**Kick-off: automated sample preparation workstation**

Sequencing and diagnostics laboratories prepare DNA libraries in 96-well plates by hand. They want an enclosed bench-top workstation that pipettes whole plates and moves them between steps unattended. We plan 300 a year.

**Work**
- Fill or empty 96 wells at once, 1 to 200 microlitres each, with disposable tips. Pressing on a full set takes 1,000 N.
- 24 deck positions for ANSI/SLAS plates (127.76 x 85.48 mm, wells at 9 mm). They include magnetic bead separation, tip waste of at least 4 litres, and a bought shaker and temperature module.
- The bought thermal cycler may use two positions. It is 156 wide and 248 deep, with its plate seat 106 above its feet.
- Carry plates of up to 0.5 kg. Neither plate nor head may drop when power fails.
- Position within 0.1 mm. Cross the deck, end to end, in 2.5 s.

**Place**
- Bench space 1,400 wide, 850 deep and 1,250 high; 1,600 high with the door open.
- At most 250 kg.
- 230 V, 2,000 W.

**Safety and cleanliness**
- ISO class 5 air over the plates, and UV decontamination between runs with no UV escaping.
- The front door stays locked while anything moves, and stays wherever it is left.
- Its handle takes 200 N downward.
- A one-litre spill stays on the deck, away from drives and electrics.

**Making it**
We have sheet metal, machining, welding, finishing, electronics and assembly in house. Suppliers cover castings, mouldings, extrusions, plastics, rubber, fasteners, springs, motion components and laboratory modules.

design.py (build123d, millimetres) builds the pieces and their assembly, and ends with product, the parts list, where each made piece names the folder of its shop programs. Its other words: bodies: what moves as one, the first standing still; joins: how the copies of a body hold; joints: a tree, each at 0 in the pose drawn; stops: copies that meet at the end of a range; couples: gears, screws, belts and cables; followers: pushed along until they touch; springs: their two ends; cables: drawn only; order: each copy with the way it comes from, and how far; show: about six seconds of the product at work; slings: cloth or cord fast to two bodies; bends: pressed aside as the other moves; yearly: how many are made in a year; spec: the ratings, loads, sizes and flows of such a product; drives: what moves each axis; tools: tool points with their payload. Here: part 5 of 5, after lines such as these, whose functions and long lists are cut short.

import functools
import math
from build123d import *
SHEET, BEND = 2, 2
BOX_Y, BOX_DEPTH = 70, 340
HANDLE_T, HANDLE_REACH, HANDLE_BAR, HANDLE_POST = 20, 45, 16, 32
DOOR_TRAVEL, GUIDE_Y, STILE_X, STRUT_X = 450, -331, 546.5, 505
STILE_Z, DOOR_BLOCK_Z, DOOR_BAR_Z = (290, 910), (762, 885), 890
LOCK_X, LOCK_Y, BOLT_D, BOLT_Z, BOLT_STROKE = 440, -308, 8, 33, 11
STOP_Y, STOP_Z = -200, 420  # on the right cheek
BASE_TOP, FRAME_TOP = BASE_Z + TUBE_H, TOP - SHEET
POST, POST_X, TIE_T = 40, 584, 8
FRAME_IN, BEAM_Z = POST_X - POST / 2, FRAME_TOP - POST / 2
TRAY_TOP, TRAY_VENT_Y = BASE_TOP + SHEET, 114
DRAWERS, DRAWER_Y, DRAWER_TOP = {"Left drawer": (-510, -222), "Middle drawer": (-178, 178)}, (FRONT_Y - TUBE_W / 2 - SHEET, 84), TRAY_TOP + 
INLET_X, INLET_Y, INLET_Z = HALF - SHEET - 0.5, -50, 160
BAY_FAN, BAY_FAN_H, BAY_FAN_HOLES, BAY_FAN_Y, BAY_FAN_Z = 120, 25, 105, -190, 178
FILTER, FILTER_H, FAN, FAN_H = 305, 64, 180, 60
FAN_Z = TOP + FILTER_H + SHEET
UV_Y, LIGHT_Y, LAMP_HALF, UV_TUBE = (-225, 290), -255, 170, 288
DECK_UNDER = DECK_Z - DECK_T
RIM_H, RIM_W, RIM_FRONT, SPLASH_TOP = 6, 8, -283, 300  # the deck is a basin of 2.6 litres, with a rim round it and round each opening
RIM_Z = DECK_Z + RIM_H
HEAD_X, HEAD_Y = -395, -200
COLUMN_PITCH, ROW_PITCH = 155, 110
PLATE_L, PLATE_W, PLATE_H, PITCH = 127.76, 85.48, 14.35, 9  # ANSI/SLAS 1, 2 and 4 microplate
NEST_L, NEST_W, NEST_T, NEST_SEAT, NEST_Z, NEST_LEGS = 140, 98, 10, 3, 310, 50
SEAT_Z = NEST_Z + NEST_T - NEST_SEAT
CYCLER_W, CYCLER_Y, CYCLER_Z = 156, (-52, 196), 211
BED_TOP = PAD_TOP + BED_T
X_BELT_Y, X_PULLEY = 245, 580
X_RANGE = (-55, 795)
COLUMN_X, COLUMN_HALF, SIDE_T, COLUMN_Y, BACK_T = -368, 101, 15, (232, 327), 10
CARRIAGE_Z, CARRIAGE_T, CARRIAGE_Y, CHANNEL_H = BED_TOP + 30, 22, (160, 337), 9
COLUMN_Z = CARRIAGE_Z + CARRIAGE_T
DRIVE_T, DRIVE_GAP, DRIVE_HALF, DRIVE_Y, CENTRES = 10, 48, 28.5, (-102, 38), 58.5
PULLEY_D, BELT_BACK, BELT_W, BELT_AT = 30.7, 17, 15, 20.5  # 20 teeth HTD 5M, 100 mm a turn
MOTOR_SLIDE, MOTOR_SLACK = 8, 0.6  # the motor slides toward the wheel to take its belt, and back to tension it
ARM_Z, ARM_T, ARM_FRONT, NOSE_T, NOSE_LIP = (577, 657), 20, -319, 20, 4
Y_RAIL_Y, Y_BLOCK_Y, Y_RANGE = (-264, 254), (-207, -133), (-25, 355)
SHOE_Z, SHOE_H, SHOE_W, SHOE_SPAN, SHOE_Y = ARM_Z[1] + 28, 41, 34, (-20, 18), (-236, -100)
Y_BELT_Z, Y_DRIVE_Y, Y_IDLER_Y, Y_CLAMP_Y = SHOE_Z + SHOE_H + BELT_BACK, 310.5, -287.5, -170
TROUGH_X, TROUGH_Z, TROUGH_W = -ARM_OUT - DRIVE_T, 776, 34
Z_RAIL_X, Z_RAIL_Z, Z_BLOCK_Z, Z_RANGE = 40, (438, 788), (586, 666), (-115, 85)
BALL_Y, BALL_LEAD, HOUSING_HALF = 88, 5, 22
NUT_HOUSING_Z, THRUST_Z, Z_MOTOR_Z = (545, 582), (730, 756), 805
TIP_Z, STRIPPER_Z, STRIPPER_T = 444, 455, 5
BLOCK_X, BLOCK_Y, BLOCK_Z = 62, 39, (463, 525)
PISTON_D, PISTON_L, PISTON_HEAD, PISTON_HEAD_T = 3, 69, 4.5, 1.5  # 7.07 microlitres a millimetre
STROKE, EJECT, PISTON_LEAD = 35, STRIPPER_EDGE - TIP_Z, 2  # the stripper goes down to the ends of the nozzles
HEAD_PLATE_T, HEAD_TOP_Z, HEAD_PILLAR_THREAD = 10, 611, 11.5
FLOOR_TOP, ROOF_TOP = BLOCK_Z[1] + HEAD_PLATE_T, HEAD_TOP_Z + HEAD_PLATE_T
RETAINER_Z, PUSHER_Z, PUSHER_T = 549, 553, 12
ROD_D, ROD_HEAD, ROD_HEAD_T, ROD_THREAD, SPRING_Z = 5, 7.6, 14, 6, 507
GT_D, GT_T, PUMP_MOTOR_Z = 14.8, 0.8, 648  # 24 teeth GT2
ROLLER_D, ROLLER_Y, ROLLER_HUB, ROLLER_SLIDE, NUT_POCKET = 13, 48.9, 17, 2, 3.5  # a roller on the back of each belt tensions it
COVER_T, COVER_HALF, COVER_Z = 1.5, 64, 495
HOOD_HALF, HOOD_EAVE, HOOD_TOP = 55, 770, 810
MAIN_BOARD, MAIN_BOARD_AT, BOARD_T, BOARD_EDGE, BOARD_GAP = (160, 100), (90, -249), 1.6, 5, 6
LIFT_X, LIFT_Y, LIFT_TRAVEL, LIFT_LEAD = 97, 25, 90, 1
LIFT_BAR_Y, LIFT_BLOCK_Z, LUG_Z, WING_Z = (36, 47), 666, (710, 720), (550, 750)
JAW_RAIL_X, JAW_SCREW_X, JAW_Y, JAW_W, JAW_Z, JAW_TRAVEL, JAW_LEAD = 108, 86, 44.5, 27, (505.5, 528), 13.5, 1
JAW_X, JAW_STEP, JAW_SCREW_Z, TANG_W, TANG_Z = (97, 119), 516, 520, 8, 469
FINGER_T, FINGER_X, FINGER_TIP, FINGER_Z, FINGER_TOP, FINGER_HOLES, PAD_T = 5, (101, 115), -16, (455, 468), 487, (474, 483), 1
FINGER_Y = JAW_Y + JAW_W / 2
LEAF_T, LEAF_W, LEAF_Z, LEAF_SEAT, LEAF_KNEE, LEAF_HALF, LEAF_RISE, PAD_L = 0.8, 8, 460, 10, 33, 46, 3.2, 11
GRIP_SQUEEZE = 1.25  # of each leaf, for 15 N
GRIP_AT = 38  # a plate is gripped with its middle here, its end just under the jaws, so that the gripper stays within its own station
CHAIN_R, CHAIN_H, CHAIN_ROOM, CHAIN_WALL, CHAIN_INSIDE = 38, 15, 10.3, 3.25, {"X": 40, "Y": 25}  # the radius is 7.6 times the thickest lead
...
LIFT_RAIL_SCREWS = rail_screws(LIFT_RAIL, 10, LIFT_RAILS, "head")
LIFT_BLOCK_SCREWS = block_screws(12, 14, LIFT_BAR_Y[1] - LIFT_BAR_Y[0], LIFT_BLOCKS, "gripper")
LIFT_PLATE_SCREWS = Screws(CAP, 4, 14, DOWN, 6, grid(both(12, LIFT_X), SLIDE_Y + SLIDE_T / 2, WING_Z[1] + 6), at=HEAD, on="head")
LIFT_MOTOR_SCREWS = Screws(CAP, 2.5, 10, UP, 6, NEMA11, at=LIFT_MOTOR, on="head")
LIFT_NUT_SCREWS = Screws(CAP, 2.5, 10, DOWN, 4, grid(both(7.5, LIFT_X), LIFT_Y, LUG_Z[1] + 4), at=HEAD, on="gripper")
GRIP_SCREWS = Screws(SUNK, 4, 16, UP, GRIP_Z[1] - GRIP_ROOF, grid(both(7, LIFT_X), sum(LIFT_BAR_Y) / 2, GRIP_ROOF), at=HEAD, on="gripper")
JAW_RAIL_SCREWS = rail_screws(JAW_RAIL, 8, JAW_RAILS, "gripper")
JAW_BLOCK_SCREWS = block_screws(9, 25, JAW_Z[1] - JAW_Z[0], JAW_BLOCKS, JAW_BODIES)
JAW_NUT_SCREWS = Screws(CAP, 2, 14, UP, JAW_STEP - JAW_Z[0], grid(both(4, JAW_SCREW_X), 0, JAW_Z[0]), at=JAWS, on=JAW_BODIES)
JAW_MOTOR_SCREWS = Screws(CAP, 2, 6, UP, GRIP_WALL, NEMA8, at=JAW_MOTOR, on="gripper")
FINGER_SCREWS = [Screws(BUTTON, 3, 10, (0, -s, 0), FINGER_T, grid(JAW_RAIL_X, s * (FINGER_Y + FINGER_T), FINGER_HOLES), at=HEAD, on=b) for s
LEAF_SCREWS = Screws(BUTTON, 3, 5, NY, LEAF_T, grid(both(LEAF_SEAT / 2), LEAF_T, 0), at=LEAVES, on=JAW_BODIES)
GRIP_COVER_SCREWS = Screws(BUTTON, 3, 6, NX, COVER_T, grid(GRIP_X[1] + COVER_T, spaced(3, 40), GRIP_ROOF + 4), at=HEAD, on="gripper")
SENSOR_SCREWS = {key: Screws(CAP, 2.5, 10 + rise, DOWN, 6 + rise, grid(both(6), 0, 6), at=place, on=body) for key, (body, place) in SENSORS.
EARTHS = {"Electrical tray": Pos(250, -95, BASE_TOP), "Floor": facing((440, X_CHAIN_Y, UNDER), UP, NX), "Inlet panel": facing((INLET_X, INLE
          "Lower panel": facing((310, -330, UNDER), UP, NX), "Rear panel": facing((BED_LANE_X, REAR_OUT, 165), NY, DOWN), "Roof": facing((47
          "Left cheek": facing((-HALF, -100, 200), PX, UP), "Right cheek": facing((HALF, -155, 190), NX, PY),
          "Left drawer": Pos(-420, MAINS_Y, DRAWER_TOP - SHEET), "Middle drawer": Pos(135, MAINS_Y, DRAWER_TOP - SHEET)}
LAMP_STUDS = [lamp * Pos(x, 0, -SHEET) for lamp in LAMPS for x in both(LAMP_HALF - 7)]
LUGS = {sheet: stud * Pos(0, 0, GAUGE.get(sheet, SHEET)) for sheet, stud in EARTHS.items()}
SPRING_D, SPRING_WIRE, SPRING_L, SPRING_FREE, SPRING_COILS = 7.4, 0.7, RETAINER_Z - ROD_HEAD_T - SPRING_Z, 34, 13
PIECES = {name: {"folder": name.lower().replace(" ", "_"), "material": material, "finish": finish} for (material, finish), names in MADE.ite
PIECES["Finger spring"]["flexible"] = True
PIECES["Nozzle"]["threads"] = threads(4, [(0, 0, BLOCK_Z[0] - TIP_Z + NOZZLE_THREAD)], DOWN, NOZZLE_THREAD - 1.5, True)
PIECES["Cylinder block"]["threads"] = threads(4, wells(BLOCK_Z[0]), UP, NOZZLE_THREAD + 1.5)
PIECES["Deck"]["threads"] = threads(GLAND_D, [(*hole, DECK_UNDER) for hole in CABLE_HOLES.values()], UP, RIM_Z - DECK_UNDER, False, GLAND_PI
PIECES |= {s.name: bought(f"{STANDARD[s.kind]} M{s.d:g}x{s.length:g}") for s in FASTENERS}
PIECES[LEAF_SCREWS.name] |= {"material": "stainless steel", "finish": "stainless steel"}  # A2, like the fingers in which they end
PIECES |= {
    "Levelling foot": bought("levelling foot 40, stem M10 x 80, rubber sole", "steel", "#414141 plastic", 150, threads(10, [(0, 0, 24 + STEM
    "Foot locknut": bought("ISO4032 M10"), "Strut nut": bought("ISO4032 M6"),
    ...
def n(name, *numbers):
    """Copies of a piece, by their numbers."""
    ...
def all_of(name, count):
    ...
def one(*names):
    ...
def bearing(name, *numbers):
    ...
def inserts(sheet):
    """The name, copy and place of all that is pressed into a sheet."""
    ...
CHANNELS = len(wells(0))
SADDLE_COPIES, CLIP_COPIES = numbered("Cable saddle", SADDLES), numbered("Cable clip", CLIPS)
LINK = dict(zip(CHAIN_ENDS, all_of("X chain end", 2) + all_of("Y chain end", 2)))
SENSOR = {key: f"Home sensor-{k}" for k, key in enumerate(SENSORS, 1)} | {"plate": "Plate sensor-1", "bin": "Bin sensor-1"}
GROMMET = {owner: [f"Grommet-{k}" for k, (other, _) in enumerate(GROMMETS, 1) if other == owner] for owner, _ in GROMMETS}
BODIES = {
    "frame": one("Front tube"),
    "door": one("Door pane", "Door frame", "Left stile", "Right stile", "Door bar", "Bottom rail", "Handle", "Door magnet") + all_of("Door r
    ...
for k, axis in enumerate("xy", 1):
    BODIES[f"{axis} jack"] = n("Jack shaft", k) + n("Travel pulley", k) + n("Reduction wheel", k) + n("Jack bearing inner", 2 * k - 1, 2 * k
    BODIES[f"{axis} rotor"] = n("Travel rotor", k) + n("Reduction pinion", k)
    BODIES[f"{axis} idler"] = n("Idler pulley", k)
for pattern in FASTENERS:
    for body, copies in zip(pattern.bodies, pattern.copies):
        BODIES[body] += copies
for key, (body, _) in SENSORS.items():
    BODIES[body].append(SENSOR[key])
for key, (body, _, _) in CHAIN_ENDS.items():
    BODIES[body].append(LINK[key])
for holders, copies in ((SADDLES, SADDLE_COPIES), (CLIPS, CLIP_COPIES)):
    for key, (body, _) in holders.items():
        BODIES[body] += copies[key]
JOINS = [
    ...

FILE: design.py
    *[[f"Jack bearing inner-{k}", f"Jack shaft-{(k + 1) // 2}", "press"] for k in range(1, 5)],
    *[[f"Head bearing outer-{k}", "Head top-1", "press"] for k in range(5, 9)],
    *[[f"Head bearing inner-{k}", f"Piston screw-{(k - 1) % 4 + 1}", "press"] for k in range(1, 9)],
    *[[f"Finger pad-{k}", f"Finger spring-{(k + 1) // 2}", "glue"] for k in range(1, 5)], ["Cycler gasket-1", "Deck-1", "glue"], ["Column gasket-1", "Column web-1", "glue"],  # silicone adhesive on a primed face
]


def point(place, *offset):
    return [round(v, 3) for v in (place * Pos(*(offset or (0, 0, 0)))).position]


def slide(name, on, moves, place, axis, span, **more):
    return {"name": name, "type": "slide", "on": on, "moves": moves, "at": point(place), "axis": list(axis), "range": list(span), **more}


def spindle(name, on, place, axis, z=0):
    return {"name": name, "type": "hinge", "on": on, "moves": name, "at": point(place, 0, 0, z), "axis": list(axis)}


JOINTS = [
    slide("x", "frame", "column", COLUMN * Pos(0, X_BELT_Y, CARRIAGE_Z), PX, X_RANGE),
    slide("y", "column", "carriage", COLUMN * Pos(0, Y_CLAMP_Y, SHOE_Z), PY, Y_RANGE),
    slide("z", "carriage", "head", HEAD * Pos(0, BALL_Y, NUT_HOUSING_Z[1]), UP, Z_RANGE),
    slide("pistons", "head", "pistons", HEAD * Pos(0, 0, PUSHER_Z), UP, (-EJECT, STROKE)),
    slide("stripper", "head", "stripper", HEAD * Pos(0, 0, STRIPPER_Z), UP, (-EJECT, 0)),
    slide("gripper lift", "head", "gripper", LIFT_BLOCKS[0], UP, (-LIFT_TRAVEL, 0)),
    slide("jaws", "gripper", "front jaw", JAW_BLOCKS[0], PY, (0, JAW_TRAVEL)),
    slide("rear jaw", "gripper", "rear jaw", JAW_BLOCKS[1], NY, (0, JAW_TRAVEL)),
    slide("door", "frame", "door", Pos(0, GUIDE_Y, DOOR_BLOCK_Z[0]), UP, (0, DOOR_TRAVEL), holds_by=one("Gas spring rod", "Gas spring tube"), after={"door lock": BOLT_STROKE}),
    slide("door lock", "frame", "bolt", DOOR_SWITCH * Pos(0, 0, BOLT_Z), PY, (0, BOLT_STROKE)),
    spindle("x jack", "frame", X_DRIVE, UP, BELT_AT), spindle("x rotor", "frame", MOTORS[0], UP), spindle("x idler", "frame", X_IDLER, UP, BELT_AT),
    spindle("y jack", "column", Y_DRIVE, PX, BELT_AT), spindle("y rotor", "column", MOTORS[1], PX), spindle("y idler", "column", Y_IDLER, PX, BELT_AT),
    spindle("z screw", "carriage", HEAD * Pos(0, BALL_Y, THRUST_Z[0]), UP),
    spindle("piston rotor", "head", PUMP_MOTOR, UP),
    *[spindle(body, "head", HEAD * Pos(x, y, HEAD_TOP_Z), UP) for body, (x, y, _) in zip(PUMP_BODIES, LEAD_SCREWS)],
    *[spindle(body, "head", HEAD * Pos(p), UP, ROLLER_HUB / 2) for body, p in zip(ROLLER_BODIES, ROLLERS)],
    spindle("lift screw", "head", LIFT_MOTOR, UP), spindle("jaw screw", "gripper", JAW_MOTOR, PY),
]
BELT_TURN = 20 * 5  # teeth and pitch of the travel pulleys
COUPLES = [
    {"follows": "z screw", "drive": "z", "ratio": -360 / BALL_LEAD, "between": one("Ball screw", "Ball nut"), "unit": True},
    {"follows": PUMP_BODIES[0], "drive": "pistons", "ratio": -360 / PISTON_LEAD, "between": one("Piston screw", "Piston nut"), "unit": True},
    {"follows": "piston rotor", "drive": PUMP_BODIES[0], "between": one("Double pulley", "Screw pulley"), "belt": "Piston belt-1"},
    *[{"follows": PUMP_BODIES[k - 1], "drive": "piston rotor", "between": [f"Screw pulley-{k}", "Double pulley-1"], "belt": f"Piston belt-{2 - k % 2}"} for k in (2, 3, 4)],
    *[{"follows": body, "drive": "piston rotor", "between": [f"Belt roller-{k}", "Double pulley-1"], "belt": f"Piston belt-{k}", "crossed": True} for k, body in enumerate(ROLLER_BODIES, 1)],
    {"follows": "lift screw", "drive": "gripper lift", "ratio": -360 / LIFT_LEAD, "between": one("Lift screw", "Lift nut"), "unit": True},
    {"follows": "jaw screw", "drive": "jaws", "ratio": -360 / JAW_LEAD, "between": one("Jaw screw", "Jaw nut"), "unit": True},
    {"follows": "rear jaw", "drive": "jaw screw", "ratio": -JAW_LEAD / 360, "between": ["Jaw nut-2", "Jaw screw-1"], "unit": True},
]
for k, axis in enumerate("xy", 1):
    COUPLES += [
        {"follows": f"{axis} jack", "drive": axis, "ratio": 360 / BELT_TURN, "between": [f"Travel pulley-{k}", f"Belt clamp-{2 * k}"], "belt": f"{axis.upper()} belt-1"},
        {"follows": f"{axis} rotor", "drive": f"{axis} jack", "between": [f"Reduction pinion-{k}", f"Reduction wheel-{k}"], "belt": f"Reduction belt-{k}"},
        {"follows": f"{axis} idler", "drive": f"{axis} jack", "between": [f"Idler pulley-{k}", f"Travel pulley-{k}"], "belt": f"{axis.upper()} belt-1"},
    ]


def put(copies, way=UP, travel=80, **more):
    return {"put": copies, "from": list(way), "travel": travel, **more}


def group(name, *steps):
    return {"group": name, "steps": [step for item in steps for step in (item if isinstance(item, list) else [item])]}


def fit(pattern, *sets, only=None, **more):
    """Steps that drive the screws of a pattern: those of the given sets, or all."""
    steps = {}
    for k in sets or range(len(pattern.sets)):
        for place, copy in zip(pattern.sets[k], pattern.copies[k]):
            if only is None or only(place.position):
                steps.setdefault(tuple(round(v, 4) + 0 for v in Plane(place).z_dir), []).append(copy)
    return [put(copies, way, pattern.length + pattern.sunk + 8, **more) for way, copies in steps.items()]


def lay_rails(rails, blocks, pattern, way, shifts):
    """Each rail goes in with its blocks, which are slid aside for the screws under them."""
    steps, count = [], len(blocks) // len(rails)
    for k, rail in enumerate(rails):
        own = blocks[k * count:(k + 1) * count]
        ways = way[k] if isinstance(way, list) else way
        middle = {copy: place.position for copy, place in zip(blocks, shifts[1])}
        hidden = lambda p: any((p - middle[b]).length < shifts[2] for b in own)
        steps += [put([rail] + own, ways), *fit(pattern, k, only=lambda p: not hidden(p)), *fit(pattern, k, only=hidden, aside={b: list(v) for b, v in zip(own, shifts[0]) if any(v)})]
    return steps

def belt_drive(k, way):
    """The bearings are pressed onto the shaft by their inner rings, on the bench; foot and lid slip over their outer rings."""
    back = tuple(-v for v in way)
    return [group(f"jack shaft {k}", put(n("Jack shaft", k)), put(n("Travel pulley", k), way), put(n("Reduction wheel", k), way), fit(JACK_GRUBS, k - 1),
                  put(bearing("Jack bearing", 2 * k - 1), back), put(bearing("Jack bearing", 2 * k), way)), put([f"@jack shaft {k}"], way),
            put(n("Reduction belt", k), way), put(n("Drive pillar", *range(4 * k - 3, 4 * k + 1)), way),
            group(f"drive lid {k}", put(n("Drive lid", k)), put(n("Jack spring", k), back)), put([f"@drive lid {k}"], way), *fit(DRIVE_SCREWS, k - 1),
            group(f"travel motor {k}", put(n("Travel motor", k) + n("Travel rotor", k)), put(n("Reduction pinion", k), back), fit(PINION_GRUBS, k - 1)),
            {"put": [f"@travel motor {k}"], "path": [list(Plane(DRIVES[k - 1]).y_dir * MOTOR_SLIDE), list(Vector(way) * 80)]}, *fit(MOTOR_SCREWS, k - 1)]


def sheet(name, *more):
    """A sheet is given its clinch nuts, standoffs, studs and earth lug on the bench."""
    ways = {}
    for kind, copy, place in inserts(name):
        ways.setdefault(tuple(round(v) for v in Plane(place).z_dir * (1 if kind.startswith("Clinch") else -1)), []).append(copy)
    steps = [put(one(name))] + [put(copies, way, 20) for way, copies in ways.items()]
    if name in EARTHS:
        k, way = list(EARTHS).index(name) + 1, [round(v) for v in Plane(EARTHS[name]).z_dir]
        steps += [put(n("Earth lug", k), way, 15), put(n("Stud nut", k), way, 15)]
    return group(name.lower(), steps, *more)


def units_on(name):
    """The electrical units of a drawer or of the tray, and their screws."""
    copies = [f"{unit}-{k}" for unit, (_, places) in UNITS.items() for k, place in enumerate(places, 1) if stands_on(place) == name]
    return [put(copies), put([copy for pattern in UNIT_SCREWS[name] for copy in pattern.copies[0]], UP, 14)]


def sensor(key, way):
    return [put([SENSOR[key]], way, 20), *fit(SENSOR_SCREWS[key])]


def screwed(copies, pattern):
    """Steps that lay small parts on their seats, one for each set of the pattern, and screw them down."""
    ways = {}
    for copy, places in zip(copies, pattern.sets):
        ways.setdefault(tuple(round(v) for v in Plane(places[0]).z_dir), []).append(copy)
    return [put(some, way, 20) for way, some in ways.items()] + fit(pattern)


def saddles(key):
    return screwed(SADDLE_COPIES[key], SADDLE_SCREWS[key])


def clips(key):
    return screwed(CLIP_COPIES[key], CLIP_SCREWS[key])


def top_beam(k, way):
    """A beam gets its three cable clips on the bench, and goes in between the posts from above."""
    own = range(3 * k - 3, 3 * k)
    clipped = put([CLIP_COPIES["beams"][i] for i in own], way, 20), fit(CLIP_SCREWS["beams"], *own)
    return [group(f"top beam {k}", put(n("Top beam", k)), *clipped), put([f"@top beam {k}"])]


def end_link(name):
    return [put([LINK[name]], [round(v) for v in Plane(CHAIN_ENDS[name][2]).z_dir], 20), *fit(LINK_SCREWS[name])]


ORDER = group(
    "workstation",
    # Base
    put(one("Side tube")), put(one("Front tube", "Deck tube", "Bed tube", "Rear tube"), PX), put(n("Side tube", 2), PX), put(all_of("Long brace", 2) + all_of("Short brace", 4)),
    put(all_of("Pillar pad", len(PILLARS)) + one("Front bed pad", "Rear bed pad")),
    sheet("Electrical tray", end_link("Electrical tray")), put(["@electrical tray"]), fit(TRAY_SCREWS), clips("side tube"), put(all_of("Deck pillar", len(PILLARS))), fit(PILLAR_FEET),
    sheet("Floor"), put(["@floor"], DOWN, 20), fit(FLOOR_SCREWS),
    *[[group(f"foot {k}", put(n("Levelling foot", k)), put(n("Foot locknut", k))), put([f"@foot {k}"], DOWN, 90)] for k in range(1, 5)],
    # X axis; the belt is clamped while the bed is still bare
    put(all_of("Bed dowel", 2)), put(one("X bed")), fit(BED_SCREWS), put(one("X drive foot", "X idler plate")), fit(X_FOOT_SCREWS), fit(X_IDLER_SCREWS), belt_drive(1, UP),
    put(one("Idler hub", "Idler pulley")), fit(X_AXLE), {"put": one("X belt"), "in_place": "threaded"}, put(one("Belt block"), NY), put(n("Belt clamp", 1, 2), PY, 10), fit(CLAMP_SCREWS, 0, 1),
    lay_rails(all_of("X rail", 2), [f"X block-{k}" for k in (1, 3, 2, 4)], X_RAIL_SCREWS, UP, ([(240, 0, 0)] * 2, [X_BLOCKS[k] for k in (0, 2, 1, 3)], 46)),
    put(n("Buffer", 1, 2)), put(n("Sensor spacer", 1, 2)), sensor("x", UP), clips("bed"),
    # Electrics that stay in the base
    units_on("Electrical tray"), sheet("Inlet panel"), put(["@inlet panel"]), fit(INLET_FOOT), put(one("Mains inlet", "Host socket"), PX), fit(INLET_SCREWS), fit(HOST_SCREWS),
    # Column
    group("column", put(one("X carriage")), put(all_of("Column dowel", 4)), put(all_of("Column side", 2)), fit(SIDE_SCREWS), put(one("Column web"), PY), *[fit(s) for s in WEB_SCREWS],
          put(n("Arm dowel", 1, 2), NX), put(n("Arm dowel", 3, 4), PX), put(one("X chain bracket"), NY), fit(X_CHAIN_SCREWS), end_link("X chain bracket"), saddles("carriage")),
    put(["@column"], UP, 120), fit(X_BLOCK_SCREWS), fit(BELT_BLOCK_SCREWS), put(one("Column shelf"), NY), fit(SHELF_SCREWS), put(one("Column gasket"), PY),
    group("column back", put(one("Column back")), saddles("back")), put(["@column back"], PY), fit(BACK_SCREWS),
    # Deck
    sheet("Cycler cradle", put(one("Thermal cycler")), fit(CYCLER_SCREWS)),
    group("deck", put(one("Deck")), put(["@cycler cradle"], DOWN, 140), fit(CRADLE_SCREWS), put(one("Cycler gasket")), put(one("Temperature module", "Shaker")), fit(MODULE_SCREWS),
          put(all_of("Duct spacer", 2), DOWN), put(one("Cycler duct"), DOWN), [{**step, "travel": 60} for step in fit(FLUE_SCREWS)], put(one("Splash strip"), PY), fit(SPLASH_SCREWS),
          put(all_of("Cable gland", len(CABLE_HOLES)), DOWN), put(n("Earth lug", len(EARTHS) + 1), DOWN), fit(EARTH_SCREW), saddles("deck"), clips("deck"), sensor("bin", UP),
          group("waste well", put(one("Waste well back")), put(one("Waste well"), NY)), put(["@waste well"], DOWN), fit(WELL_SCREWS)),
    put(["@deck"], UP, 460), fit(DECK_SCREWS), put(all_of("Baffle", 2)), fit(BAFFLE_SCREWS), put(GROMMET["Baffle-1"] + GROMMET["Baffle-2"]), put(all_of("Nest leg", 2 * len(NESTS))),
    group("magnet nest", put(one("Magnet nest")), put(all_of("Magnet", len(MAGNETS)))), put(["@magnet nest"]), put(all_of("Nest", len(OPEN_NESTS))), fit(NEST_SCREWS),
    group("waste bin", put(one("Waste bin back")), put(one("Waste bin"), NY)), put(["@waste bin"], UP, 300), put(one("Exhaust duct", "Door sill")), fit(DUCT_SCREWS),
    put(one("Door switch", "Door bolt")), put(all_of("Strut foot", 4)), fit(SWITCH_SCREWS), fit(STRUT_SCREWS), put(all_of("Door pin", 2)), put(all_of("Door buffer", 2)),
    put(all_of("Microplate", len(PLATES))),
    # The drawers are wired on the bench and slid in under the deck
    sheet("Left drawer", units_on("Left drawer")), sheet("Middle drawer", units_on("Middle drawer"), put(one("Controller board")), fit(MAIN_BOARD_SCREWS)),
    *[[put([f"@{name.lower()}"], NY, 440), *fit(pattern)] for name, pattern in DRAWER_SCREWS.items()],
    # Arm and Y axis
    put(one("Left beam"), NX), put(one("Right beam"), PX), *[fit(s) for s in ARM_SCREWS], put(one("Arm nose"), NY), *[fit(s) for s in NOSE_SCREWS],
    lay_rails(all_of("Y rail", 2), all_of("Y block", 4), Y_RAIL_SCREWS, UP, ([(0, 180, 0)] * 2, Y_BLOCKS, 37)), put(n("Buffer", 3, 4)),
    put(all_of("Carriage shoe", 2)), fit(Y_BLOCK_SCREWS), put(all_of("Wing dowel", 2), PY, 30), put(all_of("Belt dowel", 4), NX), put(one("Y drive foot", "Y idler plate"), NX), fit(Y_FOOT_SCREWS), fit(Y_IDLER_SCREWS),
    put(n("Sensor spacer", 3, 4)), sensor("y", UP), belt_drive(2, PX), put(n("Idler hub", 2) + n("Idler pulley", 2), PX), fit(Y_AXLE), put(one("Axle nut"), PX),
    group("harness mast", put(one("Harness mast")), saddles("mast")), put(["@harness mast"], UP), fit(MAST_SCREWS),
    # Pipetting head, built in a clean area
    group("pistons", put(one("Piston retainer")), put(all_of("Piston", CHANNELS)), put(one("Piston plate")), fit(RETAINER_SCREWS),
          [put(n("Piston screw", k) + n("Piston nut", k)) for k in range(1, 5)], fit(LEAD_NUT_SCREWS)),
    group("head top", put(one("Head top")), [put(bearing("Head bearing", k), DOWN) for k in range(5, 9)], sensor("pistons", DOWN), put(all_of("Stop pin", 2), DOWN)),
    sheet("Motor bracket", put(one("Piston motor", "Piston rotor")), fit(PUMP_MOTOR_SCREWS), put(one("Double pulley"), DOWN), fit(PUMP_MOTOR_GRUB)),
    group("pipetting head", put(one("Cylinder block")), put(all_of("Block dowel", 2)),
          put(all_of("Nozzle seal", CHANNELS), DOWN, 20),  # each is rolled onto its nozzle's neck first
          put(all_of("Nozzle", CHANNELS), DOWN, 30), put(all_of("Piston seal", CHANNELS), UP, 20),
          put(one("Seal plate")), fit(SEAL_SCREWS), put(all_of("Stripper spring", 4)), put(all_of("Stripper rod", 4), UP, 90), put(one("Stripper plate"), DOWN), fit(STRIPPER_SCREWS),
          put(all_of("Wave spring", 4)), [put(bearing("Head bearing", k)) for k in range(1, 5)], put(["@pistons"], UP, 90), put(all_of("Head pillar", 2)), fit(PILLAR_UNDER), put(["@head top"]), fit(PILLAR_ABOVE),
          put(all_of("Screw pulley", 4)), fit(PUMP_GRUBS), put(all_of("Bracket spacer", 4)), put(["@motor bracket"]), fit(BRACKET_SCREWS),
          [{"put": [belt], "in_place": "threaded"} for belt in all_of("Piston belt", 2)],  # the closed belts go in slack together with the motor
          *[[put(n("Roller hub", k) + n("Belt roller", k), (0, s, 0), 30), {"put": n("Roller nut", k), "path": [[0, 0, -10], [0, 40 * s, 0]]}] for k, s in enumerate(SIDES, 1)], fit(ROLLER_AXLES),
          put(one("Head board"), NY), fit(HEAD_BOARD_SCREWS), put(one("Hood pillar"), NY), fit(BLOCK_FACE_SCREW)),
    sheet("Head cover", fit(COVER_FACE_SCREWS)),
    # Gripper
    group("gripper", put(one("Gripper body")), put(one("Lift bar")), fit(GRIP_SCREWS), lay_rails(one("Jaw rail"), all_of("Jaw block", 2), JAW_RAIL_SCREWS, DOWN, ([(0, 15, 0), (0, -15, 0)], JAW_BLOCKS, 20)),
          sensor("jaws", DOWN), sensor("plate", DOWN), put(one("Jaw motor", "Jaw screw") + all_of("Jaw nut", 2), PY, 140), fit(JAW_MOTOR_SCREWS),
          *[[group(f"jaw {k}", put(n("Jaw", k)), put(n("Finger", k), (0, s, 0)), fit(FINGER_SCREWS[k - 1]), put(n("Finger spring", k), (0, -s, 0)), fit(LEAF_SCREWS, k - 1),
                   put(n("Finger pad", 2 * k - 1, 2 * k), (0, -s, 0))), put([f"@jaw {k}"], DOWN)] for k, s in enumerate(SIDES, 1)],
          fit(JAW_BLOCK_SCREWS), fit(JAW_NUT_SCREWS)),
    # Z unit
    group("ball screw", put(one("Thrust block")), put(bearing("Thrust bearing", 2), DOWN), put(bearing("Thrust bearing", 1), DOWN), put(one("Thrust cap"), DOWN), fit(THRUST_CAP_SCREWS),
          put(one("Ball screw", "Ball nut"), DOWN), put(one("Thrust spacer")), put(one("Thrust locknut")), fit(THRUST_NUT_GRUB), put(one("Nut housing"), DOWN, 170), fit(BALL_NUT_SCREWS), put(one("Coupling"))),
    group("hood", put(one("Head hood")), put(all_of("Hood side", 2), (0, 1, -1)), put(GROMMET["Hood side-2"], PX)),
    group("lift drive", put(one("Lift motor plate")), put(one("Lift motor", "Lift screw", "Lift nut"), UP, 160), fit(LIFT_MOTOR_SCREWS), sensor("lift", DOWN), put(n("Flat cable clamp", 2), PX), fit(RIBBON_SCREWS, 1)),
    group("z unit", put(one("Z base")), lay_rails(all_of("Z rail", 2), all_of("Z block", 4), Z_RAIL_SCREWS, NY, ([(0, 0, -90), (0, 0, 80)], Z_BLOCKS, 37)), put(n("Buffer", 5), NY),
          put(["@ball screw"], NY), fit(THRUST_SCREWS),
          group("z motor plate", put(one("Z motor plate")), sensor("z", DOWN), put(one("Top buffer"), DOWN), clips("z motor plate"), put(n("Flat cable clamp", 1), PX), fit(RIBBON_SCREWS, 0)),
          put(["@z motor plate"]), fit(Z_PLATE_SCREWS),
          put(one("Z motor", "Z rotor")), fit(MOTOR_SCREWS, 2), fit(COUPLING_GRUBS), put(one("Y chain bracket"), NX), fit(Y_CHAIN_SCREWS), end_link("Y chain bracket"),
          put(one("Z slide"), NY), fit(Z_BLOCK_SCREWS), fit(HOUSING_SCREWS), put(all_of("Head dowel", 4), NY),
          lay_rails(one("Lift rail"), one("Lift block"), LIFT_RAIL_SCREWS, NY, ([(0, 0, -70)], LIFT_BLOCKS, 28)),
          put(["@pipetting head"], NY), [{**step, "travel": 70} for step in fit(HEAD_SCREWS)], put(one("Cover spacer"), NY),
          put(["@head cover"], NY, 130), fit(COVER_SCREWS), fit(COVER_STAY), put(["@hood"], NY, 130), *[fit(s) for s in HOOD_SCREWS], fit(HOOD_FRONT_SCREW),
          put(["@gripper"], PX, 180), fit(LIFT_BLOCK_SCREWS), put(["@lift drive"], UP, 160), fit(LIFT_PLATE_SCREWS), fit(LIFT_NUT_SCREWS),
          put(one("Gripper cover"), PX), fit(GRIP_COVER_SCREWS)),
    {"put": ["@z unit"], "path": [[0, 180, 0], [0, 0, 520]]}, fit(WING_SCREWS),
    {"put": one("Y belt"), "in_place": "threaded"}, put(n("Belt clamp", 3, 4), PX, 8), fit(CLAMP_SCREWS, 2, 3),
    group("chain trough", put(one("Chain trough")), end_link("Chain trough")), put(["@chain trough"], NX), fit(TROUGH_SCREWS),
    # Frame, door and covers
    put(all_of("Front post", 2) + all_of("Rear post", 2)), fit(POST_FEET), put(all_of("Liner", 2), UP, 740), *[fit(s) for s in LINER_SCREWS], top_beam(1, PY), top_beam(2, NY),
    put(n("Side tie", 1), NX), put(n("Side tie", 2), PX), *[fit(s) for s in BEAM_ENDS], clips("posts"),
    *[put(n("Cover cassette", k) + one(band) + n("Cover bar", k), PY, 130) for k, band in enumerate(("Left cover band", "Right cover band"), 1)], fit(CASSETTE_SCREWS), fit(COVER_BAR_SCREWS),
    put(GROMMET["Liner-1"], PX), put(GROMMET["Liner-2"], NX), sheet("Lower panel"), put(["@lower panel"], NY), fit(APRON_FOOT), {"put": APRON_TOP.copies[0], "path": [[0, 0, 45], [0, -100, 0]]},
    [put(n("Gas spring tube", k) + n("Gas spring rod", k)) for k in (1, 2)],
    group("door", put(one("Door frame")), put(one("Left stile", "Right stile", "Door bar", "Bottom rail"), PY),
          lay_rails(all_of("Door rail", 2), all_of("Door block", 4), DOOR_RAIL_SCREWS, [NX, PX], ([(0, 0, 0), (0, 0, -45)], DOOR_BLOCKS, 20)),
          put(one("Door pane"), (0, -1, 1)), put(all_of("Handle spacer", 4), NY), put(one("Handle"), NY), fit(HANDLE_SCREWS), put(one("Door magnet"), PY), fit(STRIKER_SCREWS), fit(RELEASE_SCREW),
          put(n("Door pad", 1), NX), put(n("Door pad", 2), PX), fit(DOOR_BLOCK_SCREWS)),
    put(["@door"], UP, 700, aside={"Door bolt-1": [0, BOLT_STROKE, 0]}), fit(DOOR_PAD_SCREWS),
    {"put": all_of("Strut nut", 2), "path": [[0, 0, 7], [0, 80, 0], [0, 0, 80]]},
    sheet("Rear panel", put(one("Rear rail"), NY), fit(REAR_RAIL_SCREWS)), put(["@rear panel"], PY), fit(REAR_SCREWS),
    sheet("Roof", put(GROMMET["Roof-1"], DOWN), [put(n("UV batten", k) + n("UV tube", k), DOWN) for k in (1, 2)], put(one("Light bar"), DOWN),
          put(n("Cable clip", sum(map(len, CLIP_COPIES.values())) + 1), DOWN), put(all_of("Stud nut", len(EARTHS) + len(LAMP_STUDS) + 1)[len(EARTHS):], DOWN)), put(["@roof"]), fit(ROOF_SCREWS),
    put(one("HEPA filter") + all_of("Filter spacer", 4)), sheet("Fan plate"), put(["@fan plate"]), fit(FILTER_SCREWS), put(one("Fan")), put(one("Prefilter")), fit(FAN_SCREWS), put(one("Filter box"), UP, 170), fit(BOX_SCREWS),
    sheet("Left cheek", put(one("Left band"), (0, -1, 1)), put(one("Bay fan"), PX), fit(BAY_FAN_SCREWS), put(all_of("Fan nut", 4), PX)), put(["@left cheek"], NX),
    sheet("Right cheek", put(one("Right band"), (0, -1, 1)), put(one("Stop button"), PX), put(one("Stop button ring"), NX, 40)), put(["@right cheek"], PX),
    fit(CHEEK_UNDER), fit(CHEEK_BEHIND), fit(CHEEK_ABOVE),
)["steps"]

def lead(d, *route, finish="black rubber"):
    """A cable along straight runs with round corners. The route has points, and the name of a body before the points that lie on it; between two bodies it hangs free."""
    runs = [("frame", [])]
    for item in route:
        if isinstance(item, str):
            runs.append((item, []))
        else:
            runs[-1][1].append(Vector(item))
    through = []
    for body, points in runs:
        for k, (a, b) in enumerate(zip(points, points[1:])):
            way, bend = (b - a).normalized(), min(3.5 * d, (0.48 if 0 < k < len(points) - 2 else 0.9) * (b - a).length)
            for p in (a + way * bend * (k > 0), b - way * bend * (k < len(points) - 2)):
                through.append([body, [round(v, 1) for v in p], [round(v, 3) for v in way]])
    return {"d": d, "finish": finish, "through": through}


RISE_Z, UNDER_DUCT = 215, (-50, 205)  # leads rise clear of the units before they cross to their lane; those behind pass under the cycler and its duct


def terminal(name, along=0, side=1, k=0, top=RISE_Z):
    """From a unit's terminal strip upward."""
    (_, width, _), places = UNITS[name]
    x, y, z = point(places[k], along, side * (width / 2 + 4), 16)
    if top == RISE_Z and y > UNDER_DUCT[0] + 10 and x < CYCLER_BAY[0][1] + 10:
        return [(x, y, z), (x, y, UNDER_DUCT[1]), (x, *UNDER_DUCT)]
    return [(x, y, z), (x, y, top)]


def main_socket(name, top=RISE_Z):
    x, y, z = point(MAIN_BOARD_PLACE, *MAIN_SOCKETS[name], BOARD_T)
    return [(x, y, z), (x, y, top)]


def head_socket(name):
    """From a socket of the head board up over the board's edge."""
    x, y, z = point(HEAD_BOARD_PLACE, *HEAD_SOCKETS[name], BOARD_T)
    lane = min(x, HEAD_X + 30)
    return ["head", (x, y, z), (x, y - 13, z), (lane, y - 13, HOOD_EAVE + 2), (lane, y - 4, HOOD_EAVE + 8), (lane, y + 25, HOOD_EAVE + 8)]


def on_head(*points):
    return [point(HEAD, *p) for p in points]


def link(d, start, end, *between, **more):
    return lead(d, *start, *between, *end[::-1], **more)


def onto_lane(top, toward, y):
    """Where a lead takes to a lane: a little way on from the top of its riser, and short of the next saddle."""
    x, way = top[0], math.copysign(1, toward[0] - top[0])
    ahead = min([(saddle - x) * way for saddle in SADDLES_X if (saddle - x) * way > 10], default=math.inf)
    there = top[1:] == (y, LANE_Z) or toward[1:] == (y, LANE_Z) and abs(toward[0] - x) < 45
    return [] if there else [(x + way * min(45, ahead - 30, abs(toward[0] - x) / 3), y, LANE_Z)]


def along_lane(y, d, start, end, *onward, **more):
    """From one riser to another through the saddles of a lane."""
    return lead(d, *start, *onto_lane(start[-1], end[-1], y), *onto_lane(end[-1], start[-1], y), *end[::-1], *onward, **more)


mains = functools.partial(along_lane, MAINS_Y, finish="grey rubber")
signal = functools.partial(along_lane, SIGNAL_Y)


def to_lug(lug):
    return [point(lug, 4.5, 0, 0.5), point(lug, 25, 0, 10)]


def earth(lug, *via):
    """A short protective conductor, from the terminal block to a lug."""
    return link(3, terminal("Mains terminals", -10, top=160), to_lug(lug), *via, **EARTH)


def far_earth(end, *onward):
    return along_lane(MAINS_Y, 3, terminal("Mains terminals", -40, -1), end, *onward, **EARTH)


def lane_end(x, y):
    return [(x, y, LANE_Z)]


def in_chain(links, bodies, across, ends=(-LINK_L, LINK_TONGUE + 10)):
    """Through both end links of a chain, so far across from its middle."""
    fixed, moving = ([point(link, x, side * across, CHAIN_H / 2) for x in ends] for link, side in zip(links, (1, -1)))
    return [bodies[0], *fixed[::-1], bodies[1], *moving]


def side_by_side(leads):
    """Where each lead of a chain lies across it, a millimetre from the next."""
    edge, places = -(sum(leads.values()) + len(leads) - 1) / 2, {}
    for name, d in leads.items():
        places[name], edge = edge + d / 2, edge + d + 1
    return places


def to_column(name):
    """From the low-voltage lane through the X chain and up the column."""
    x, across, low = COLUMN_X + COLUMN_LANE_X, IN_X_CHAIN[name], COLUMN_Z + SADDLE_H
    _, *fixed, body, mouth, tongue = in_chain(LINKS[:2], ("frame", "column"), across)
    return [lane_end(CHAIN_LANE_X, SIGNAL_Y), (CHAIN_LANE_X, 62, LANE_Z), (CHAIN_LANE_X, 62, 150), (CHAIN_LANE_X, *fixed[0][1:]), fixed[1], body, mouth, (x, *tongue[1:]),
            (x, 200, low), (x, COLUMN_Y[1] - SADDLE_H, low), (x, COLUMN_Y[1] - SADDLE_H, MAST_Z[0] - 10), (x, MAST_Y - SADDLE_H, ARM_Z[1] + 18)]


def up_mast(z):
    return COLUMN_X + COLUMN_LANE_X, MAST_Y - SADDLE_H, z


def to_carriage(name):
    """On over the mast, down into the trough and through the Y chain."""
    x, y, z = Y_CHAIN_X + 4, MAST_Y - SADDLE_H, TROUGH_Z + COVER_T + CHAIN_H / 2
    _, *fixed, body, mouth, tongue = in_chain(LINKS[2:], ("column", "carriage"), IN_Y_CHAIN[name])
    return [*to_column(name), up_mast(MAST_LANE_Z), (x, y, MAST_LANE_Z), (x, y, z), (x, 250, z), (fixed[0][0], 190, z), fixed[1], body, mouth, (tongue[0], HEAD_Y + 120, tongue[2])]


def to_roof(y, side):
    """From the end of a lane through the right baffle, up the front or the rear post, and through the liner to the clips of that top beam."""
    lane, hole, low = (FRONT_LANE_Y + CLIP_H, REAR_LANE_Y - CLIP_H)[side], LAMP_HOLES[side], RIM_Z + COVER_T + 2.5
    way = math.copysign(1, lane - y)
    return [lane_end(RISER_X, y), (RISER_X, y, low + 22), (RISER_X - 18, y + 60 * way, low), (RISER_X, lane, low), (RISER_X, lane, BEAM_Z - 45), (RISER_X, *hole), (540, *hole), (510, lane, ROOF_LANE_Z)]


def to_lamp(y, lamp_y):
    *route, (_, lane, z) = to_roof(y, lamp_y > 0)
    return [*route, (510, lane, z), (215, lane, z), (190, lamp_y, z - 2), (LAMP_HALF - 15, lamp_y, z - 2)]


def to_bed(y):
    """From the left end of a lane down to the side tube, and along it onto the X bed."""
    x, tube, bed = CLIP_EAR - POST_X, BASE_TOP + CLIP_H, BED_TOP + CLIP_H
    return [lane_end(x, y), (x, SIGNAL_Y + 10, tube), (x, 110, tube), (x, 135, bed + 4), (BED_LANE_X, 170, bed)]


def through_deck(name, *above):
    """From above the deck down through a gland, and on in a drip loop."""
    x, y = CABLE_HOLES[name]
    return [*above, (x, y, RIM_Z + 19), (x, y, DECK_UNDER - GLAND_H - 35)]


MAINS, POWER, EARTH = {"finish": "grey rubber"}, {"finish": "red rubber"}, {"finish": "green rubber"}
Y_LEADS = {"z motor": 5, "z encoder": 5, "head": 5, "z home": 3}  # all that runs in a chain is drag-chain cable
X_LEADS = {**Y_LEADS, "y motor": 5, "y encoder": 4, "y home": 3}
IN_X_CHAIN, IN_Y_CHAIN = side_by_side(X_LEADS), side_by_side(Y_LEADS)
BEHIND_Z_MOTOR = on_head((-40, 120, Y_CHAIN_Z - SHEET - CHAIN_H / 2), (-36, 120, Z_MOTOR_Z + CLIP_H), (78, 120, Z_MOTOR_Z + CLIP_H))
HOOD_IN, HOOD_OUT = on_head((HOOD_HALF - 15, *HOOD_HOLE), (HOOD_HALF + 11, *HOOD_HOLE))
TO_GRIPPER = [HOOD_IN, HOOD_OUT, *on_head((72, 0, 760), (72, 0, 640)), "gripper", *on_head((90, -25, 640), (90, -25, 665), (80, -45, 665), (68, -45, 600))]
TO_HEATER = through_deck("heater", point(MODULES[0], 0, 3 - NEST_W / 2, RIM_H + 19))
TO_SHAKER = [*through_deck("shaker", point(MODULES[1], NEST_L / 2 - 3, CABLE_HOLES["shaker"][1] - SHAKER_AT[1], RIM_H + 19)), (CABLE_HOLES["shaker"][0] - 20, -45, RISE_Z)]
PAST_WELL = CABLE_HOLES["door"][0], -140, RISE_Z
TO_LOCK = [*through_deck("door", point(DOOR_SWITCH, 30, 0, 22), point(DOOR_SWITCH, 47, 0, 22), point(DOOR_SWITCH, 47, 38, 17)), PAST_WELL]
TO_BIN = [*through_deck("door", point(SENSORS["bin"][1], 10, 0, 3), point(SENSORS["bin"][1], 25, 0, 3)), PAST_WELL]

# Supply rails:
#   230 V, 10 A: inlet with switch, fuse and filter, to the mains terminals; from these to the motor supply and the logic supply, through the contactor to the cycler's and the thermal supply,
#      and through the safety relay to the UV ballast. Tray, drawers, floor, inlet panel, lower and rear panels, roof, cheeks and deck each have a protective conductor and a lug of their own.
#      The mains cord is detachable and left out.
#   48 V, 7.3 A: motor supply to the X, Y and Z stepper drives (4 A a phase each); each has one cable for its phases and one for its encoder, that of Z also for the brake.
#   24 V logic, 8.3 A, never cut: the drives' logic and encoders; the safety relay; the controller board, which switches fan, light bar, relay, ballast and door lock, feeds the bay fan, and reads
#      the X, Y and Z home sensors, the door and the waste bin, without which no run starts; and the head board's processor, piston encoder, three home sensors and plate sensor. RS-485 runs to the drives, modules, cycler and head.
#   24 V head, 3 A: from the logic supply through the safety relay and the controller board to the head board's drivers of the piston (1.5 A), lift (0.7 A) and jaw (0.6 A) motors.
#   24 V brake, 0.3 A: from the logic supply through the safety relay, in the lead of the torque-off channels, to the Z drive, which switches it.
#   24 V thermal, 8.3 A: temperature module and, through the safety relay, shaker. The cycler has its own supply.
#   The door is locked until every axis stands. Opened, it takes the torque off X, Y and Z, sets the brake, and cuts the head's motors, the shaker, the cycler's lid and the UV lamps;
#      all counts are kept. The stop button does the same, and drops the contactor too.
#   The leads that leave a drawer are plugged, with a loop of 400 for drawing it out; the loops are left out
CABLES = [
    link(7, terminal("Mains terminals", 20, top=INLET_Z), [point(INLET, 0, 0, -70), point(INLET, 0, 0, -115)], **MAINS),
    earth(LUGS["Electrical tray"], (320, -70, 160)), earth(LUGS["Inlet panel"], (540, -30, 200)), earth(LUGS["Right cheek"], (480, -130, 170)),
    earth(LUGS["Floor"], (390, -40, 145), (400, X_CHAIN_Y, 145), (400, X_CHAIN_Y, 70)), earth(LUGS["Lower panel"], (330, -70, 160), (285, -130, TRAY_TOP + 2), (285, -330, TRAY_TOP + 2)),
    earth(EARTH_SCREW.places[0] * Rot(0, 0, 90) * Pos(0, 0, -1), (525, -125, 200)),
    far_earth(to_lug(LUGS["Left cheek"])), far_earth(*to_bed(MAINS_Y), (BED_LANE_X, 320, BED_TOP + CLIP_H), *to_lug(LUGS["Rear panel"])[::-1]),
    far_earth(*to_roof(MAINS_Y, 1)[:-1], *to_lug(LUGS["Roof"])[::-1]),
    *[far_earth([*to_lug(LUGS[name]), point(LUGS[name], 25, 0, RISE_Z - DRAWER_TOP)]) for name in DRAWERS],
    mains(6, terminal("Mains terminals", -30, -1), terminal("Motor supply", 90)),
    mains(6, terminal("Mains terminals", -6, -1), terminal("Low-voltage supply", 80, -1)),
    mains(7, terminal("Mains terminals", -18, -1), terminal("Contactor", 12)),
    mains(7, terminal("Contactor", -12), terminal("Cycler supply", 100)),
    mains(6, terminal("Contactor", 0), terminal("Low-voltage supply", 80, -1, 1)),
    mains(5, terminal("Mains terminals", 8, -1), terminal("Safety relay", 24)),
    mains(5, terminal("Safety relay", -24), terminal("Lamp ballast", 10, -1)),
    *[mains(4, terminal("Lamp ballast", along), *to_lamp(MAINS_Y, y)) for along, y in zip(both(8), UV_Y)],
    mains(7, terminal("Cycler supply", 112), [point(CYCLER, 0, CYCLER_Y[0], 17), point(CYCLER, 0, CYCLER_Y[0] - 50, 17)]),
    *[signal(5, terminal("Motor supply", -90 + 12 * k), terminal("Stepper drive", 10, -1, k), **POWER) for k in range(3)],
    link(5, terminal("Low-voltage supply", 60, -1, top=172), main_socket("power", 172), **POWER),
    signal(3, terminal("Low-voltage supply", -80), terminal("Stepper drive", 10, 1, 2), **POWER),  # logic
    signal(5, terminal("Safety relay", -16), terminal("Stepper drive", 3, -1, 2)),  # torque off, and the brake's 24 V
    *[link(4, terminal("Stepper drive", along, side, k, 165), terminal("Stepper drive", -along, side, k - 1, 165)) for k in (1, 2) for along, side in ((-10, 1), (-3, -1), (-10, -1))],  # logic, torque off and bus run on from drive to drive
    link(5, main_socket("relay", 180), terminal("Safety relay", 24, -1, top=180), (20, -302, 180)),
    link(3, main_socket("door", 180), terminal("Safety relay", 16, top=180), (20, -190, 180)),
    link(3, terminal("Safety relay", -24, -1, top=160), terminal("Contactor", 12, -1, top=160), (-85, -300, 160)),
    signal(3, terminal("Safety relay", -8), terminal("Cycler supply", 85)),
    signal(3, main_socket("ballast"), terminal("Lamp ballast", -10, -1)),
    signal(4, main_socket("drives"), terminal("Stepper drive", -6, -1, 2)),
    signal(4, main_socket("cycler"), terminal("Cycler supply", 70)),
    signal(5, main_socket("host"), [point(HOST, 0, 0, -30), point(HOST, 0, 0, -75), point(HOST, 0, RISE_Z - INLET_Z, -75)]),
    signal(4, terminal("Safety relay", 8), *to_roof(SIGNAL_Y, 0)[:4], (RISER_X, FRONT_LANE_Y + CLIP_H, STOP_Z), (RISER_X, STOP_Y - 10, STOP_Z)),
    signal(4, terminal("Safety relay", 0), TO_LOCK), signal(3, main_socket("lock"), TO_LOCK), signal(2, main_socket("bin"), TO_BIN),
    signal(4, terminal("Low-voltage supply", -85, -1, 1), [*TO_HEATER, (HEATER_AT[0], -150, RISE_Z)]), link(3, main_socket("modules"), TO_HEATER),
    signal(3, terminal("Low-voltage supply", -70, -1, 1), terminal("Safety relay", 12), **POWER),
    signal(3, terminal("Safety relay", 20), TO_SHAKER), signal(3, main_socket("modules"), TO_SHAKER),
    signal(3, main_socket("bay fan"), [point(BAY_FAN_PLACE, BAY_FAN / 2, 0, BAY_FAN_H - 8), point(BAY_FAN_PLACE, BAY_FAN / 2 + 20, 0, BAY_FAN_H - 4)]),
    signal(3, main_socket("light"), *to_lamp(SIGNAL_Y, LIGHT_Y)),
    signal(3, main_socket("fan"), *to_roof(SIGNAL_Y, 1), point(ROOF_CLIP, 0, -20, CLIP_H), point(ROOF_CLIP, 0, 20, CLIP_H), (*FAN_HOLE, ROOF_LANE_Z - 4), (*FAN_HOLE, FAN_Z + 20), (FAN / 2, BOX_Y + 40, FAN_Z + 20)),
    signal(3, main_socket("x home"), *to_bed(SIGNAL_Y), (BED_LANE_X, 273, BED_TOP + CLIP_H), point(SENSORS["x"][1], 22, 0, 3), point(SENSORS["x"][1], 10, 0, 3)),
    *[signal(d, terminal("Stepper drive", along), lane_end(MOTOR_LANE_X, SIGNAL_Y), (MOTOR_LANE_X, -35, DECK_UNDER - CLIP_H), (MOTOR_LANE_X, 132, DECK_UNDER - CLIP_H),
             point(MOTORS[0], 0, -55, z), point(MOTORS[0], 0, -27.5, z)) for d, along, z in ((5, -3, 46), (4, 3, 62))],
    *[signal(X_LEADS[name], terminal("Stepper drive", along, k=1), *to_column(name), up_mast(Y_BELT_Z + CENTRES - drop), point(MOTORS[1], 0, drop, 70))
      for name, along, drop in (("y motor", -3, 12), ("y encoder", 3, 0))],
    *[signal(Y_LEADS[name], terminal("Stepper drive", along, k=2), *to_carriage(name), *on_head((-60, 118, z), (-60, BALL_Y, z), (-27.5, BALL_Y, z)))
      for name, along, z in (("z motor", -3, 885), ("z encoder", 3, 905))],
    signal(3, main_socket("y home"), *to_column("y home"), point(SENSORS["y"][1], 42, 0, 3), point(SENSORS["y"][1], 10, 0, 3)),
    signal(3, main_socket("z home"), *to_carriage("z home"), *BEHIND_Z_MOTOR, *on_head((70, 66, 815), (66, 66, 792)), point(SENSORS["z"][1], 10, 0, 3)),
    signal(5, main_socket("head"), *to_carriage("head"), *BEHIND_Z_MOTOR, point(RIBBON_CLAMPS[0], 0, 35, 8), point(RIBBON_CLAMPS[0], 0, 3, 3)),  # plugged to the flat cable at its clamp
    lead(RIBBON[1], "carriage", *[point(RIBBON_CLAMPS[0], 0, z, RIBBON[1] / 2) for z in (3, -122)], "head", *[point(RIBBON_CLAMPS[1], 0, z, RIBBON[1] / 2) for z in (-80, HOOD_HOLE[1] - WING_Z[1] - 3)],
         *on_head((RIBBON_X[1], 50, HOOD_HOLE[1]), (80, 50, HOOD_HOLE[1])), HOOD_OUT, HOOD_IN, *head_socket("bus")[:0:-1]),
    lead(4, *head_socket("piston motor"), *on_head((38, 0, 740), (38, 0, 694), (21, 0, 694))),
    lead(3, *head_socket("encoder"), *on_head((0, 0, 750), (0, 0, PUMP_MOTOR_Z + 80))),
    lead(2, *head_socket("piston home"), *on_head((44, 30, 740), (46, 30, ROOF_TOP + 21), (*SENSOR_WAY, ROOF_TOP + 18), (*SENSOR_WAY, HEAD_TOP_Z - 4), (24, -26, HEAD_TOP_Z - 4)), point(SENSORS["pistons"][1], 10, 0, 3)),
    lead(3, *head_socket("lift motor"), HOOD_IN, HOOD_OUT, point(LIFT_MOTOR, -14, 0, 30)),
    lead(2, *head_socket("lift home"), HOOD_IN, HOOD_OUT, *on_head((70, 45, 747)), point(SENSORS["lift"][1], -10, 0, 3)),
    lead(3, *head_socket("jaw motor"), *TO_GRIPPER, *on_head((68, -45, JAW_SCREW_Z), (68, 85, JAW_SCREW_Z), (JAW_SCREW_X - 10, 85, JAW_SCREW_Z))),
    lead(2, *head_socket("jaw home"), *TO_GRIPPER, *on_head((68, -JAW_Y, 534)), point(SENSORS["jaws"][1], 0, -5, 3)),
    lead(2, *head_socket("plate"), *TO_GRIPPER, *on_head((68, -10, 534)), point(SENSORS["plate"][1], 0, -5, 3)),
    *[lead(CHAIN_H, *in_chain(links, bodies, across, (-LINK_L - 6, -LINK_L)), finish="black plastic")
      for links, bodies, count in ((LINKS[:2], ("frame", "column"), 3), (LINKS[2:], ("column", "carriage"), 2)) for across in spaced(count, 16)],
]

JAWS_SHUT = round(FINGER_Y - LEAF_RISE - LEAF_T - PAD_T - (PLATE_W / 2 - 1.5) + GRIP_SQUEEZE, 1)
JAWS_READY = 5  # the fingers go down between the rows half open

product = {
    "name": "Automated sample preparation workstation",
    "yearly": 300,
    "pieces": PIECES,
    "bodies": BODIES,
    "joins": JOINS,
    "joints": JOINTS,
    "couples": COUPLES,
    "followers": [{"joint": "stripper", "between": ["Stripper rod-1", "Piston retainer-1"], "toward": 1}],
    "stops": [{"joint": "door", "at": 0, "between": one("Bottom rail", "Door buffer")}, {"joint": "door", "at": DOOR_TRAVEL, "between": one("Gas spring rod", "Gas spring tube")},
              {"joint": "pistons", "at": STROKE, "between": one("Piston plate", "Stop pin")}, {"joint": "stripper", "at": 0, "between": one("Stripper plate", "Nozzle")}],
    "slings": [[band, "frame", "column"] for band in one("Left cover band", "Right cover band")],
    "bends": [[copy, "Microplate-2"] for copy in all_of("Finger spring", 2) + all_of("Finger pad", 4)],
    "springs": [{"copy": f"Stripper spring-{k}", "from": ["head", point(HEAD, x, y, SPRING_Z)], "to": ["stripper", point(HEAD, x, y, SPRING_Z + SPRING_L)]} for k, (x, y, _) in enumerate(RODS, 1)],
    "drives": [
        {"joint": "x", "by": one("Travel motor", "Travel rotor"), "rated": 125, "peak": 200, "speed": 400},
        {"joint": "y", "by": n("Travel motor", 2) + n("Travel rotor", 2), "rated": 63, "peak": 200, "speed": 400},
        {"joint": "z", "by": one("Z motor", "Z rotor"), "rated": 1000, "peak": 1500, "speed": 150, "brake": True},
        {"joint": "pistons", "by": one("Piston motor", "Piston rotor"), "rated": 400, "peak": 600, "speed": 30},
        {"joint": "gripper lift", "by": one("Lift motor", "Lift screw"), "rated": 50, "peak": 90, "speed": 25},
        {"joint": "jaws", "by": one("Jaw motor", "Jaw screw"), "rated": 15, "peak": 20, "speed": 15},
        {"joint": "door lock", "by": one("Door switch", "Door bolt"), "rated": 5, "peak": 10, "speed": 100},
    ],
    "tools": [{"on": "Finger-1", "at": point(HEAD, GRIP_AT, 0, FINGER_Z[0] + 5), "payload_kg": 0.5}, {"on": "Cylinder block-1", "at": point(HEAD, 0, 0, TIP_Z), "payload_kg": 0.1}],
    "cables": CABLES,
    "order": ORDER,
    "show": [
        {"move": {"door lock": BOLT_STROKE}, "seconds": 0.1}, {"move": {"door": 300}, "seconds": 0.5}, {"move": {"door": 0}, "seconds": 0.5}, {"move": {"door lock": 0}, "seconds": 0.1},
        {"move": {"x": COLUMN_PITCH, "z": -110}, "seconds": 0.6}, {"move": {"pistons": 28}, "seconds": 0.4}, {"move": {"z": 0}, "seconds": 0.4},
        {"move": {"x": 4 * COLUMN_PITCH, "y": 3 * ROW_PITCH}, "seconds": 0.8}, {"move": {"z": -110}, "seconds": 0.4}, {"move": {"pistons": 0}, "seconds": 0.4},
        {"move": {"z": -42, "x": 4 * COLUMN_PITCH - GRIP_AT, "jaws": JAWS_READY}, "seconds": 0.3}, {"move": {"gripper lift": -LIFT_TRAVEL}, "seconds": 0.4}, {"move": {"jaws": JAWS_SHUT}, "seconds": 0.3},
        {"move": {"jaws": JAWS_READY}, "seconds": 0.3}, {"move": {"gripper lift": 0}, "seconds": 0.4},
        {"move": {"x": 5 * COLUMN_PITCH, "y": 0, "jaws": 0}, "seconds": 0.6}, {"move": {"pistons": -EJECT}, "seconds": 0.4}, {"move": {"x": 0, "z": 0, "pistons": 0}, "seconds": 1},
    ],
    "spec": {"size": [1240, 740, 1110], "grams": 250000, "volts": 230, "watts": 2000,
             "loads": [{"on": "Cylinder block-1", "newtons": 1000, "way": list(UP), "at": point(HEAD, 0, 0, BLOCK_Z[0])},  # pressing on 96 tips
                       {"on": "Nest-1", "newtons": 1000, "way": list(DOWN), "at": [HEAD_X, HEAD_Y, SEAT_Z]},
                       {"on": "Handle-1", "newtons": 200, "way": list(DOWN), "at": point(HANDLE, 0, HANDLE_BAR / 2 - HANDLE_REACH, HANDLE_T / 2)}],
             "flows": [{"of": "air", "bar": 0.2, "in": point(HEAD, *wells(TIP_Z + 1)[0]), "out": point(HEAD, *wells(PUSHER_Z - PISTON_L - 3)[0]), "bore": 1.5}]},  # one of the 96 channels
}
